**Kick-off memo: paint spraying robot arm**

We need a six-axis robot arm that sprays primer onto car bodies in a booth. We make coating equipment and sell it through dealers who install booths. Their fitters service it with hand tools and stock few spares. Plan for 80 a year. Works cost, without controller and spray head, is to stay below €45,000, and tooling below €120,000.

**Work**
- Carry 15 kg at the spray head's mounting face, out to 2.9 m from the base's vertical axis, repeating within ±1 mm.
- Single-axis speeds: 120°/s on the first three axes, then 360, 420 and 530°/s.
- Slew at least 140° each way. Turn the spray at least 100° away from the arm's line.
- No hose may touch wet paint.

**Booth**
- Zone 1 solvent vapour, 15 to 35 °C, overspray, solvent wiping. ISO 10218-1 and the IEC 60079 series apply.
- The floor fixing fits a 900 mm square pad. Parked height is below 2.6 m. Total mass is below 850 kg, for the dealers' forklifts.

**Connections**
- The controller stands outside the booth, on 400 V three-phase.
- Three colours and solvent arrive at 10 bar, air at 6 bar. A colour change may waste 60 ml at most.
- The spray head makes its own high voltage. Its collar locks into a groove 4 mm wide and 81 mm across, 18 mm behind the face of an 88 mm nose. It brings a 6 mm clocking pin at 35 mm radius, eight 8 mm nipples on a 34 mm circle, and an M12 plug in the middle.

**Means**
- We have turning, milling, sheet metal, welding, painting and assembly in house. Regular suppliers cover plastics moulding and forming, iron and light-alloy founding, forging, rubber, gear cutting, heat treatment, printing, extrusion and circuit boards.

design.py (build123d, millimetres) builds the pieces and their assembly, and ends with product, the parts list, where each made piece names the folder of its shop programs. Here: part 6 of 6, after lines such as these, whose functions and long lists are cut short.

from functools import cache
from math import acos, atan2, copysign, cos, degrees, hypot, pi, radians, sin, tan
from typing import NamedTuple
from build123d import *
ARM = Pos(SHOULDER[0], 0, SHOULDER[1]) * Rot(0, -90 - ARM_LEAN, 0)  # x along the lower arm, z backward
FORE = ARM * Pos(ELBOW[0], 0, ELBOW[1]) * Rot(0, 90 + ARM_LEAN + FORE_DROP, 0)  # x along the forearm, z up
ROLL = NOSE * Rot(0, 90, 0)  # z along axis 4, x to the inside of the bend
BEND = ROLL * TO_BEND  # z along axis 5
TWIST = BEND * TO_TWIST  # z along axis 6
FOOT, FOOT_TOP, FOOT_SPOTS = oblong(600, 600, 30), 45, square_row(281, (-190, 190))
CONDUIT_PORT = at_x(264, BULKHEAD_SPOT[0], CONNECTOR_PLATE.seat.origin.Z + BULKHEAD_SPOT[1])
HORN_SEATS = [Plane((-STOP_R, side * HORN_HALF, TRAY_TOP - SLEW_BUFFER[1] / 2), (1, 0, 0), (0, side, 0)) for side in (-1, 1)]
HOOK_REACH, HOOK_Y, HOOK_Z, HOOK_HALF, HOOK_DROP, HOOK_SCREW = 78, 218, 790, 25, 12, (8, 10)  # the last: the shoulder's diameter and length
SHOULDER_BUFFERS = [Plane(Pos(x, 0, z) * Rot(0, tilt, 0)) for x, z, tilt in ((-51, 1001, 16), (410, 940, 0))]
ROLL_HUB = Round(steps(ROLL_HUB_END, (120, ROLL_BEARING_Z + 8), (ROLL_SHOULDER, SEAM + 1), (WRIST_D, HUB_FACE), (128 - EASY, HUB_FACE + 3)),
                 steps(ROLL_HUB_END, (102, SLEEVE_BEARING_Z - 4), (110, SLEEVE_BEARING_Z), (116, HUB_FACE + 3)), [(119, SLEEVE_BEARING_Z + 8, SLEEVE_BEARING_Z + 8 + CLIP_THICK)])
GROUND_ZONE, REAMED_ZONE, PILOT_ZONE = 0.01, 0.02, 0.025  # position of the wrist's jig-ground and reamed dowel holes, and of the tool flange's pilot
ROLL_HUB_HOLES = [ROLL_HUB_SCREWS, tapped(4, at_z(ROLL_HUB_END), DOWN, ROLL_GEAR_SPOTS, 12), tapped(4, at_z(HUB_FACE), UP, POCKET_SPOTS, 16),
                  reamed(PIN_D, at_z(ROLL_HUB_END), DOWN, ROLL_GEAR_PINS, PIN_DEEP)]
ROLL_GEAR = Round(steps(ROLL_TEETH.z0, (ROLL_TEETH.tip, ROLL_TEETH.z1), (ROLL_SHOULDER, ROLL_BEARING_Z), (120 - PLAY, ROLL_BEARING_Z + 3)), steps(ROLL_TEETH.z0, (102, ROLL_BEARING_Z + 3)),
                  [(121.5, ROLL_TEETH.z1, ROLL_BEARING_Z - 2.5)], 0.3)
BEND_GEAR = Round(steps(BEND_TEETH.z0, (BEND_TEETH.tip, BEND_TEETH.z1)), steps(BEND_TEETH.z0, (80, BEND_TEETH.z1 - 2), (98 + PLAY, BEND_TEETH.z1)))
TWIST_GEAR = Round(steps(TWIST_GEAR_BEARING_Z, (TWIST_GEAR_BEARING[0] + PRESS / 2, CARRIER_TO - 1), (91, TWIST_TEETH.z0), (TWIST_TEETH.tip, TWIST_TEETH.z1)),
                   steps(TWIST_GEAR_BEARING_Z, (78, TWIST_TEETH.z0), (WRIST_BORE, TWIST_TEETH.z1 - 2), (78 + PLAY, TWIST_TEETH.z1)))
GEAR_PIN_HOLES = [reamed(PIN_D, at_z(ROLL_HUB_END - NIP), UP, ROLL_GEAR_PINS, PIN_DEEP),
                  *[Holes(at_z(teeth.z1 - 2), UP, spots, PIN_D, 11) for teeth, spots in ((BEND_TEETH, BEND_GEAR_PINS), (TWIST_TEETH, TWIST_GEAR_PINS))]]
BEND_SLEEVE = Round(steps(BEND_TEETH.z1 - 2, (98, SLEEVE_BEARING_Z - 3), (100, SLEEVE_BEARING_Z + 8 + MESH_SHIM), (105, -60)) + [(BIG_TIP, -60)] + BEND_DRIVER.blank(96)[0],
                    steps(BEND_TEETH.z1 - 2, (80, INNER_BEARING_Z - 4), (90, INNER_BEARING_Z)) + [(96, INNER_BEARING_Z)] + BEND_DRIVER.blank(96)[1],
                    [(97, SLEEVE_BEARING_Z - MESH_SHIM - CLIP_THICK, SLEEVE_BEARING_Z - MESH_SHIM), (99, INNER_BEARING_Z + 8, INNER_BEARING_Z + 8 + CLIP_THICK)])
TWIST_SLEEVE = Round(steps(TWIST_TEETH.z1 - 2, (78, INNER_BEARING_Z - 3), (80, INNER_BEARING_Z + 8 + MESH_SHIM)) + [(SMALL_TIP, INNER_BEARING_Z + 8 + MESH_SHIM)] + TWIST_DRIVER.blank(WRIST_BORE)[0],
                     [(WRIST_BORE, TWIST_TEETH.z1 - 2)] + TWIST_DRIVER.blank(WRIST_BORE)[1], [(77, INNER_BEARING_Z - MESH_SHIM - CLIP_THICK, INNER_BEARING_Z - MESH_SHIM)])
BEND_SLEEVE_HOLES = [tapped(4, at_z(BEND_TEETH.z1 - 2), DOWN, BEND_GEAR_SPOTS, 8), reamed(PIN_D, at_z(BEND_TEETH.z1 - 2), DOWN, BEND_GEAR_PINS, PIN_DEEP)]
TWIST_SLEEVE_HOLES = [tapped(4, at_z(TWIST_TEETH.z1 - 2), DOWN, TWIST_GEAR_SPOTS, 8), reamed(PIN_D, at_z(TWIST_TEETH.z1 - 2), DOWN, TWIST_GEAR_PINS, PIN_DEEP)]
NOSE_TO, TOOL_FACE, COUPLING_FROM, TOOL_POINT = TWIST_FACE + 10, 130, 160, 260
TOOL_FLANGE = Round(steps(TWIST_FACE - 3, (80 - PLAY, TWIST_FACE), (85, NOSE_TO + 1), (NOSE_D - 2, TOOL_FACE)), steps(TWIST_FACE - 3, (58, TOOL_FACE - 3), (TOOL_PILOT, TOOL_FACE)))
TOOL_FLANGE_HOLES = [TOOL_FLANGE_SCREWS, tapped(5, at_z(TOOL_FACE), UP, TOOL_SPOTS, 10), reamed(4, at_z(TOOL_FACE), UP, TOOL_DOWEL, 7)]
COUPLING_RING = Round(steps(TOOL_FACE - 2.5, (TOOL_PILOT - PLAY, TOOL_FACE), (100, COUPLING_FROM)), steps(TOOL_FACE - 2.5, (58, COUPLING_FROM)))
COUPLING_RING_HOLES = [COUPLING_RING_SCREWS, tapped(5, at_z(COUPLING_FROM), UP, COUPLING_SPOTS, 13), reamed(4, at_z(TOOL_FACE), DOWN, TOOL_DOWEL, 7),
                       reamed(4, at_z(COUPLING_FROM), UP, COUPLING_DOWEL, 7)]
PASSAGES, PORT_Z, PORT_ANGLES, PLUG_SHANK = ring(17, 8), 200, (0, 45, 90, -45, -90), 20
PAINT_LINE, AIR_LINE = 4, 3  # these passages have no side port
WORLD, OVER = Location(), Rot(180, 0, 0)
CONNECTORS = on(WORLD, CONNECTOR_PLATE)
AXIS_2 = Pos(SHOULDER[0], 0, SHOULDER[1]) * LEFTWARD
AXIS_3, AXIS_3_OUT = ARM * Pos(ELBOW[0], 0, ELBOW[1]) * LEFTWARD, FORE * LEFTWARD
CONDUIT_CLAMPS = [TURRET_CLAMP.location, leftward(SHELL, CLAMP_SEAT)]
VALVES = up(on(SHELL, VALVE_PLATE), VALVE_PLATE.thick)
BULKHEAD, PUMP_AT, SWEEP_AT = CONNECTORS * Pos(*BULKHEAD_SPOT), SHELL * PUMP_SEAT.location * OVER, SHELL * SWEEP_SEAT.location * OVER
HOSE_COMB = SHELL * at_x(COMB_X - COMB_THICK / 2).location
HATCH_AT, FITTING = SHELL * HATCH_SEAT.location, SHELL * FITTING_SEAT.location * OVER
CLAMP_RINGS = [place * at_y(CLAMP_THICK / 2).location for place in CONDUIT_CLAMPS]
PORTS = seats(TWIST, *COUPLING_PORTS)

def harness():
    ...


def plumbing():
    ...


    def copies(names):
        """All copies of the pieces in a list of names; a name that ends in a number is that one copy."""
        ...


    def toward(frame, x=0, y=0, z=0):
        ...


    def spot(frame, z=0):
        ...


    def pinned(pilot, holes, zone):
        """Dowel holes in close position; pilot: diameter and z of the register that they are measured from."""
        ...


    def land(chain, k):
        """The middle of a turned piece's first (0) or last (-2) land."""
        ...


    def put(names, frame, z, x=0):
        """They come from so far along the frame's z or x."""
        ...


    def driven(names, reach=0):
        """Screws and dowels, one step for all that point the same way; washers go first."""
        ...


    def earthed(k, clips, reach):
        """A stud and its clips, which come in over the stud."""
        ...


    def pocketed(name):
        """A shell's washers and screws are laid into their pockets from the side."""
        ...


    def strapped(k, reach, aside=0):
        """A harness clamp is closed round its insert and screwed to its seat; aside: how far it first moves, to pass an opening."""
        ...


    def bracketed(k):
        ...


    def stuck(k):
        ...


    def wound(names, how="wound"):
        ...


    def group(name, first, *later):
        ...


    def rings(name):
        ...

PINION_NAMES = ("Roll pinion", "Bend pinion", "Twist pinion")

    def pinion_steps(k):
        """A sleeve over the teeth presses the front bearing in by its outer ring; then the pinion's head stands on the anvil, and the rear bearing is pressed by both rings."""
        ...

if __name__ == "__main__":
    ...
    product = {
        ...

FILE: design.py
        "tolerances": {
            "Roll hub": pinned(land(ROLL_HUB.outer, 0), ROLL_HUB_HOLES[-1], REAMED_ZONE),
            "Roll gear": pinned(land(ROLL_GEAR.outer, -2), GEAR_PIN_HOLES[0], GROUND_ZONE),
            "Bend sleeve": pinned(land(BEND_SLEEVE.outer, 0), BEND_SLEEVE_HOLES[-1], GROUND_ZONE),
            "Bend gear": pinned(land(BEND_GEAR.inner, -2), GEAR_PIN_HOLES[1], GROUND_ZONE),
            "Twist sleeve": pinned(land(TWIST_SLEEVE.outer, 0), TWIST_SLEEVE_HOLES[-1], GROUND_ZONE),
            "Twist gear": pinned(land(TWIST_GEAR.inner, -2), GEAR_PIN_HOLES[2], GROUND_ZONE),
            "Tool flange": pinned(land(TOOL_FLANGE.inner, -2), TOOL_FLANGE_HOLES[-1], REAMED_ZONE),
            "Coupling ring": pinned(land(COUPLING_RING.outer, 0), COUPLING_RING_HOLES[2], REAMED_ZONE),
        },
        "tools": [{"on": "Coupling-1", "at": spot(TWIST, TOOL_POINT), "payload_kg": 15}],
        "cables": harness() + plumbing(),
        "order": [
            *group("slew unit", "Slew reducer output, Slew reducer case, Slew reducer input", driven("Slew reducer dowel"), put("Slew gear", WORLD, 40), driven("Slew gear screw"), put("Turntable", WORLD, 120), driven("Slew rim screw", 70),
                   driven("Slew grease plug"), put("Sill tape", WORLD, 20)),
            *group("pedestal", "Base", *[put(f"Slew buffer-{k}", seat.location, 20) for k, seat in enumerate(HORN_SEATS, 1)], driven("Slew buffer screw", 100), driven("Slew drain plug"),
                   put("@slew unit", WORLD, 100), driven("Deck screw"), put("Slew guard tube", WORLD, -620), driven("Slew guard screw"),
                   earthed(1, [1], 30), put("Guard tube seal", WORLD, 40)),
            *group("connectors", "Connector plate", put("Harness socket", CONNECTORS, -30), driven("Socket screw"), put("Purge unit, Hose bulkhead", CONNECTORS, 40), driven("Port screw"),
                   wound("Tunnel ring", "opened"), bracketed(1)),
            *group("slew drive", "Slew motor, Slew rotor", put("Slew pinion", WORLD, -60), driven("Slew pinion screw")),
            *group("turret", "Turret", driven("Turret dowel")),
            *group("root", "Arm root", earthed(3, [4], 210), put(rings("Trunnion bearing"), AXIS_2, -60), put("Trunnion seal", AXIS_2, -30), put("Shoulder seal", AXIS_2, 30)),
            *group("shoulder unit", "Shoulder reducer output, Shoulder reducer case, Shoulder reducer input", driven("Shoulder reducer dowel"), put("Shoulder grip shim", AXIS_2, -30)),
            *group("elbow unit", "Elbow reducer output, Elbow reducer case, Elbow reducer input", driven("Elbow reducer dowel"), put("Elbow grip shim", AXIS_3, -30)),
            *group("right cover", "Right cover", put("Cover hook-1, Cover hook-2", AXIS_2, 90)),
            *group("left cover", "Left cover", put("Conduit rest", AXIS_2, 20), driven("Rest screw"), put("Rest washer", AXIS_2, -250), put("Rest nut", AXIS_2, -250), put("Cover hook-3, Cover hook-4", AXIS_2, -90)),
            *group("elbow drive", "Elbow motor, Elbow rotor", put("Motor pulley", AXIS_3, 60), driven("Motor pulley screw"), put("Belt flange", AXIS_3, 20), driven("Belt flange screw")),
            *group("head", "Arm head", put("@elbow drive", AXIS_3, -300), driven("Elbow motor screw", 240),
                   put("@elbow unit", AXIS_3, -100), driven("Elbow rim screw"), put("Elbow pulley", AXIS_3, 110), driven("Elbow pulley screw", 100),
                   wound("Toothed belt", "threaded"), put("Harness duct", AXIS_3, 150), driven("Duct screw", 150), driven("Ear plug, Elbow grease plug"), stuck(1)),
            *group("wrist drives", "Motor plate", put("Wrist motor-1, Wrist rotor-1", ROLL, -60), put("Wrist motor-2, Wrist rotor-2", ROLL, -60), put("Wrist motor-3, Wrist rotor-3", ROLL, -60),
                   driven("Gearhead screw"), put("Board spacer-5, Board spacer-6, Board spacer-7, Board spacer-8", ROLL, -280),
                   put("Junction board-2", ROLL, -280), put("Elbow comb", ROLL, -280), driven("Elbow board screw")),
            *[step for k, name in enumerate(PINION_NAMES, 1) for step in group(f"pinion {k}", name, put(f"Pinion bearing inner-{2 * k}, Pinion bearing outer-{2 * k}", ROLL, -110))],
            *group("carrier", "Pinion carrier", put("Hose liner", ROLL, -240), driven("Liner screw"), wound("Guard ring-1", "opened"), *map(pinion_steps, range(3))),
            *[step for k in (1, 2) for step in group(f"guard {k}", f"Bend guard-{k}", wound(f"Guard ring-{2 * k}, Guard ring-{2 * k + 1}", "opened"))],
            *group("bend hub", "Bend bevel", put(rings("Idler bearing"), BEND, 20), put("Idler bevel", BEND, -70), wound("Idler retainer"), put(rings("Bend bearing"), BEND, 40), driven("Bend dowel")),
            *group("flange gear", "Flange bevel", driven("Tool flange dowel"), put("Twist mesh shim-3", TWIST, 60), put(rings("Flange support bearing"), TWIST, 60), put("Inner spacer", TWIST, 60), put("Outer spacer", TWIST, 60),
                   put(rings("Flange bearing"), TWIST, 20)),
            *group("hand", "Second wrist body", put("Wear sleeve", BEND, -20), [{"put": ["@guard 2"], "path": [toward(BEND, z=-8), toward(BEND, x=-7, z=-11), toward(BEND, z=-90)]}], driven("Second body plug, Second grease plug"),
                   put("@flange gear", TWIST, 100), put("Nose ring", TWIST, 20), driven("Nose ring screw"), put("Flange seal", TWIST, 20), put("Tool flange", TWIST, 30), driven("Tool flange screw")),
            # Each sleeve takes its bearing and that bearing's retainer on the bench; the retainer in the bore round it is then wound in from the open front.
            *group("inner sleeve", "Twist sleeve", put("Twist mesh shim-1", ROLL, -160), put(rings("Twist sleeve bearing"), ROLL, -160), put("Twist mesh shim-2", ROLL, -160), wound("Twist sleeve retainer"),
                   driven("Twist gear dowel")),
            *group("sleeves", "Bend sleeve", put("Bend mesh shim-1", ROLL, -90), put(rings("Bend sleeve bearing"), ROLL, -90), put("Bend mesh shim-2", ROLL, -90), wound("Bend sleeve outer retainer"),
                   driven("Bend gear dowel"), put("@inner sleeve", ROLL, 190), wound("Bend sleeve inner retainer")),
            *group("roll unit", "Roll hub", driven("Roll gear dowel"), put("@sleeves", ROLL, 130), wound("Roll hub retainer")),
            *group("twist wheel", "Twist gear", put(rings("Twist gear bearing"), ROLL, -20)),
            *group("adapter", "Wrist adapter", put(rings("Roll bearing"), ROLL, -140), put("Roll ring", ROLL, -130), driven("Roll ring screw", 130), put("Roll seal", ROLL, 20), driven("Adapter plug, Corner plug")),
            *group("wrist", "First wrist body", put("@guard 1", ROLL, -150), driven("First body plug, First grease plug"), put("@roll unit", ROLL, -100), driven("Roll hub screw"), driven("First pocket screw", 110),
                   put("@bend hub", BEND, 60), put("Bend ring", BEND, 30), driven("Bend ring screw"), put("Bend seal", BEND, 30),
                   put("@hand", BEND, 40), driven("Second pocket screw", 90), put("@adapter", ROLL, -110), put("Roll gear", ROLL, -130),
                   driven("Roll gear screw", 140), put("Bend gear", ROLL, -100), driven("Bend gear screw", 100), put("@twist wheel", ROLL, -90), driven("Twist gear screw", 80)),
            *group("comb", "Comb bracket", put("Hose comb", AXIS_2, 20), driven("Comb screw"), put("Comb fitting", HOSE_COMB, -30)),
            *[step for k, place in enumerate(CONDUIT_CLAMPS, 1)
              for step in group(f"clamp {k}", f"Clamp foot-{k}", put(f"Conduit clamp-{k}", place, 20), put(f"Clamp ring screw-{2 * k - 1}, Clamp ring screw-{2 * k}", place, -40),
                                put(f"Clamp bush-{k}", CLAMP_RINGS[k - 1], -40), put(f"Pinch washer-{k}", place, 0, x=50), put(f"Pinch screw-{k}", place, 0, x=55))],
            *group("pump", "Dosing pump", put("Pump ring", PUMP_AT, -140)),
            *group("valves", "Valve plate", put("Colour changer, Air regulator", VALVES, 20), driven("Valve block screw"), put("Paint valve", VALVES, 20)),
            *group("elbow", "Elbow housing", earthed(4, [5], 110), put("Elbow seal", AXIS_3, 180), stuck(2)),
            *group("coupling", "Coupling", put("Hose cartridge", TWIST, -20), put("Atomiser socket", TWIST, 30)),

            # The brakes of axes 4 to 6 are lifted while the wrist goes on, so that the pinions find their gears.
            *group("forearm", "@elbow", put("@wrist drives", ROLL, 280), driven("Forearm dowel"), put("Drive shaft", ROLL, 50),
                   put("Shaft collar-1, Shaft collar-2, Shaft collar-3", ROLL, 660), driven("Rear collar screw"), put("Shaft collar-4, Shaft collar-5, Shaft collar-6", ROLL, 30),
                   put("Forearm shell", ROLL, 660), driven("Forearm screw"), driven("Carrier dowel"), put("@carrier", ROLL, 60), driven("Carrier screw", 80),
                   driven("Front collar screw", 60), driven("Forearm plug"), put("@wrist", ROLL, 240), driven("Skirt screw"),
                   driven("Tool dowel"), put("Coupling ring", TWIST, 20), driven("Coupling ring screw", 45), driven("Coupling dowel"), put("@coupling", TWIST, 20), driven("Coupling screw", 115),
                   *[put(copy, place, 35) for copy, place in zip(copies("Port cap, Port plug"), PORTS)]),
            *group("arm", "@root", driven("Lower shell dowel"), put("Arm shell", ARM, 0, x=30), pocketed("Lower shell screw"), driven("Upper shell dowel"), put("@head", ARM, 0, x=30),
                   pocketed("Upper shell screw"), put("@forearm", AXIS_3, -340), driven("Elbow hub screw", 140), put("Elbow guard tube", AXIS_3, -290), driven("Elbow guard screw", 110),
                   strapped(4, 150, 25), strapped(5, 150, 25), strapped(6, 80, -8)),
            {"put": ["Floor plate-1"]},
            *put("@pedestal", WORLD, 40), *[{"put": [copy], "path": [[0, 0, 60], [x / 2, y / 2, 0]]} for copy, (x, y) in zip(copies("Foot washer, Foot screw"), 2 * FOOT_SPOTS)],
            *put("@connectors", CONNECTORS, -160), *driven("Connector plate screw"),
            *put("Hose tunnel", CONDUIT_PORT.location, 540), *put("Hose gland", CONDUIT_PORT.location, 20), *put("Conduit fitting", CONDUIT_PORT.location, 40), *driven("Conduit fitting screw"),
            *put("@slew drive", WORLD, 80), *driven("Slew motor screw"), *bracketed(2),
            *put("@turret", WORLD, 280), *driven("Turret screw"), *[step for k, seat in enumerate(SHOULDER_BUFFERS, 1) for step in put(f"Shoulder buffer-{k}", seat.location, 25)],
            *earthed(2, [2, 3], 30),
            *put("Board spacer-1, Board spacer-2, Board spacer-3, Board spacer-4", WORLD, 20), *put("Junction board-1", WORLD, 20), *put("Turret comb", WORLD, 20), *driven("Turret board screw"),
            *put("@arm", WORLD, 400),
            *put("@shoulder unit", AXIS_2, 160), *driven("Hub screw", 270),
            *put("Trunnion", AXIS_2, -110), *driven("Trunnion screw"), *strapped(3, 30),
            *put("Motor flange", AXIS_2, 40), *driven("Shoulder rim screw"),
            *put("Shoulder motor, Shoulder rotor", AXIS_2, 80), *driven("Shoulder motor screw, Shoulder grease plug"),
            *put("@pump", PUMP_AT, 200), *driven("Pump screw", 80), *put("Pump lid", PUMP_AT, 20), *driven("Pump lid screw"), *put("Sweep elbow", SWEEP_AT, 20),
            *put("@valves", VALVES, 20), *driven("Valve plate screw"),
            *put("Hose fitting", FITTING, 20), *put("@comb", AXIS_2, 30), *put("Clamp spacer", AXIS_2, 30), *put("Clamp plate", AXIS_2, 30), *driven("Clamp plate screw"),
            *put("@clamp 2", AXIS_2, 30), *driven("Hose fitting screw, Comb bracket screw, Arm clamp screw"),
            *put("Sleeve boot", AXIS_3, 20), *put("Oval plate", AXIS_3, 20), *put("Sleeve clamp", AXIS_3, 20), *driven("Oval plate screw, Sleeve clamp screw"), *wound("Hose sleeve", "threaded"),
            *put("Service hatch, Name plate, Head cover, Round cover", AXIS_2, -20), *put("Vent plug", HATCH_AT, 20), *put("Ear cover", AXIS_3, 20), *put("Top cover", FORE, 20),
            *driven("Hatch screw, Name plate screw, Head cover screw, Elbow cover screw"),
            *put("Right lip tape", AXIS_2, -160), *put("Left lip tape", AXIS_2, 250), *put("Rim tape-1", AXIS_2, -160), *put("Rim tape-2", AXIS_2, 160),
            *put("Hook screw-1, Hook screw-2", AXIS_2, -30), *put("Hook screw-3, Hook screw-4", AXIS_2, 30), *put("Top panel", WORLD, 20),
            *[{"put": [cover], "path": [[0, 0, HOOK_DROP], [0, way, 0]]} for cover, way in (("@right cover", -160), ("@left cover", 250))], *driven("Top panel screw, Cover screw"),
            *put("@clamp 1", CONDUIT_CLAMPS[0], 20), *driven("Turret clamp screw"),
        ],
        "show": [
            {"move": {"axis 2": 35, "axis 3": 70, "axis 4": 90, "axis 5": 150, "axis 1": -35}, "seconds": 1.6},
            {"move": {"axis 1": 35, "axis 4": 160, "axis 6": -180}, "seconds": 1.3},
            {"move": {"axis 2": 62, "axis 3": 82, "axis 5": 190}, "seconds": 0.7},
            {"move": {"axis 1": -35, "axis 4": 60, "axis 6": 100}, "seconds": 1.3},
            {"move": {"axis 1": 10, "axis 2": 55, "axis 3": 112, "axis 4": 0, "axis 5": 60}, "seconds": 1.2},
            {"move": {f"axis {k}": 0 for k in range(1, 7)}, "seconds": 1.6},
        ],
        "stands": False,
        "mounted": ["Floor plate-1"],
        "spec": {"grams": 760000,
                 "flows": [{"of": of, "bar": bar, "in": spot(TWIST * Pos(*PASSAGES[k]), COUPLING_FROM + 12), "out": spot(TWIST * Pos(*PASSAGES[k]), TOOL_POINT - 2), "bore": 4}
                           for of, bar, k in (("paint", 10, PAINT_LINE), ("air", 6, AIR_LINE))]},
    }
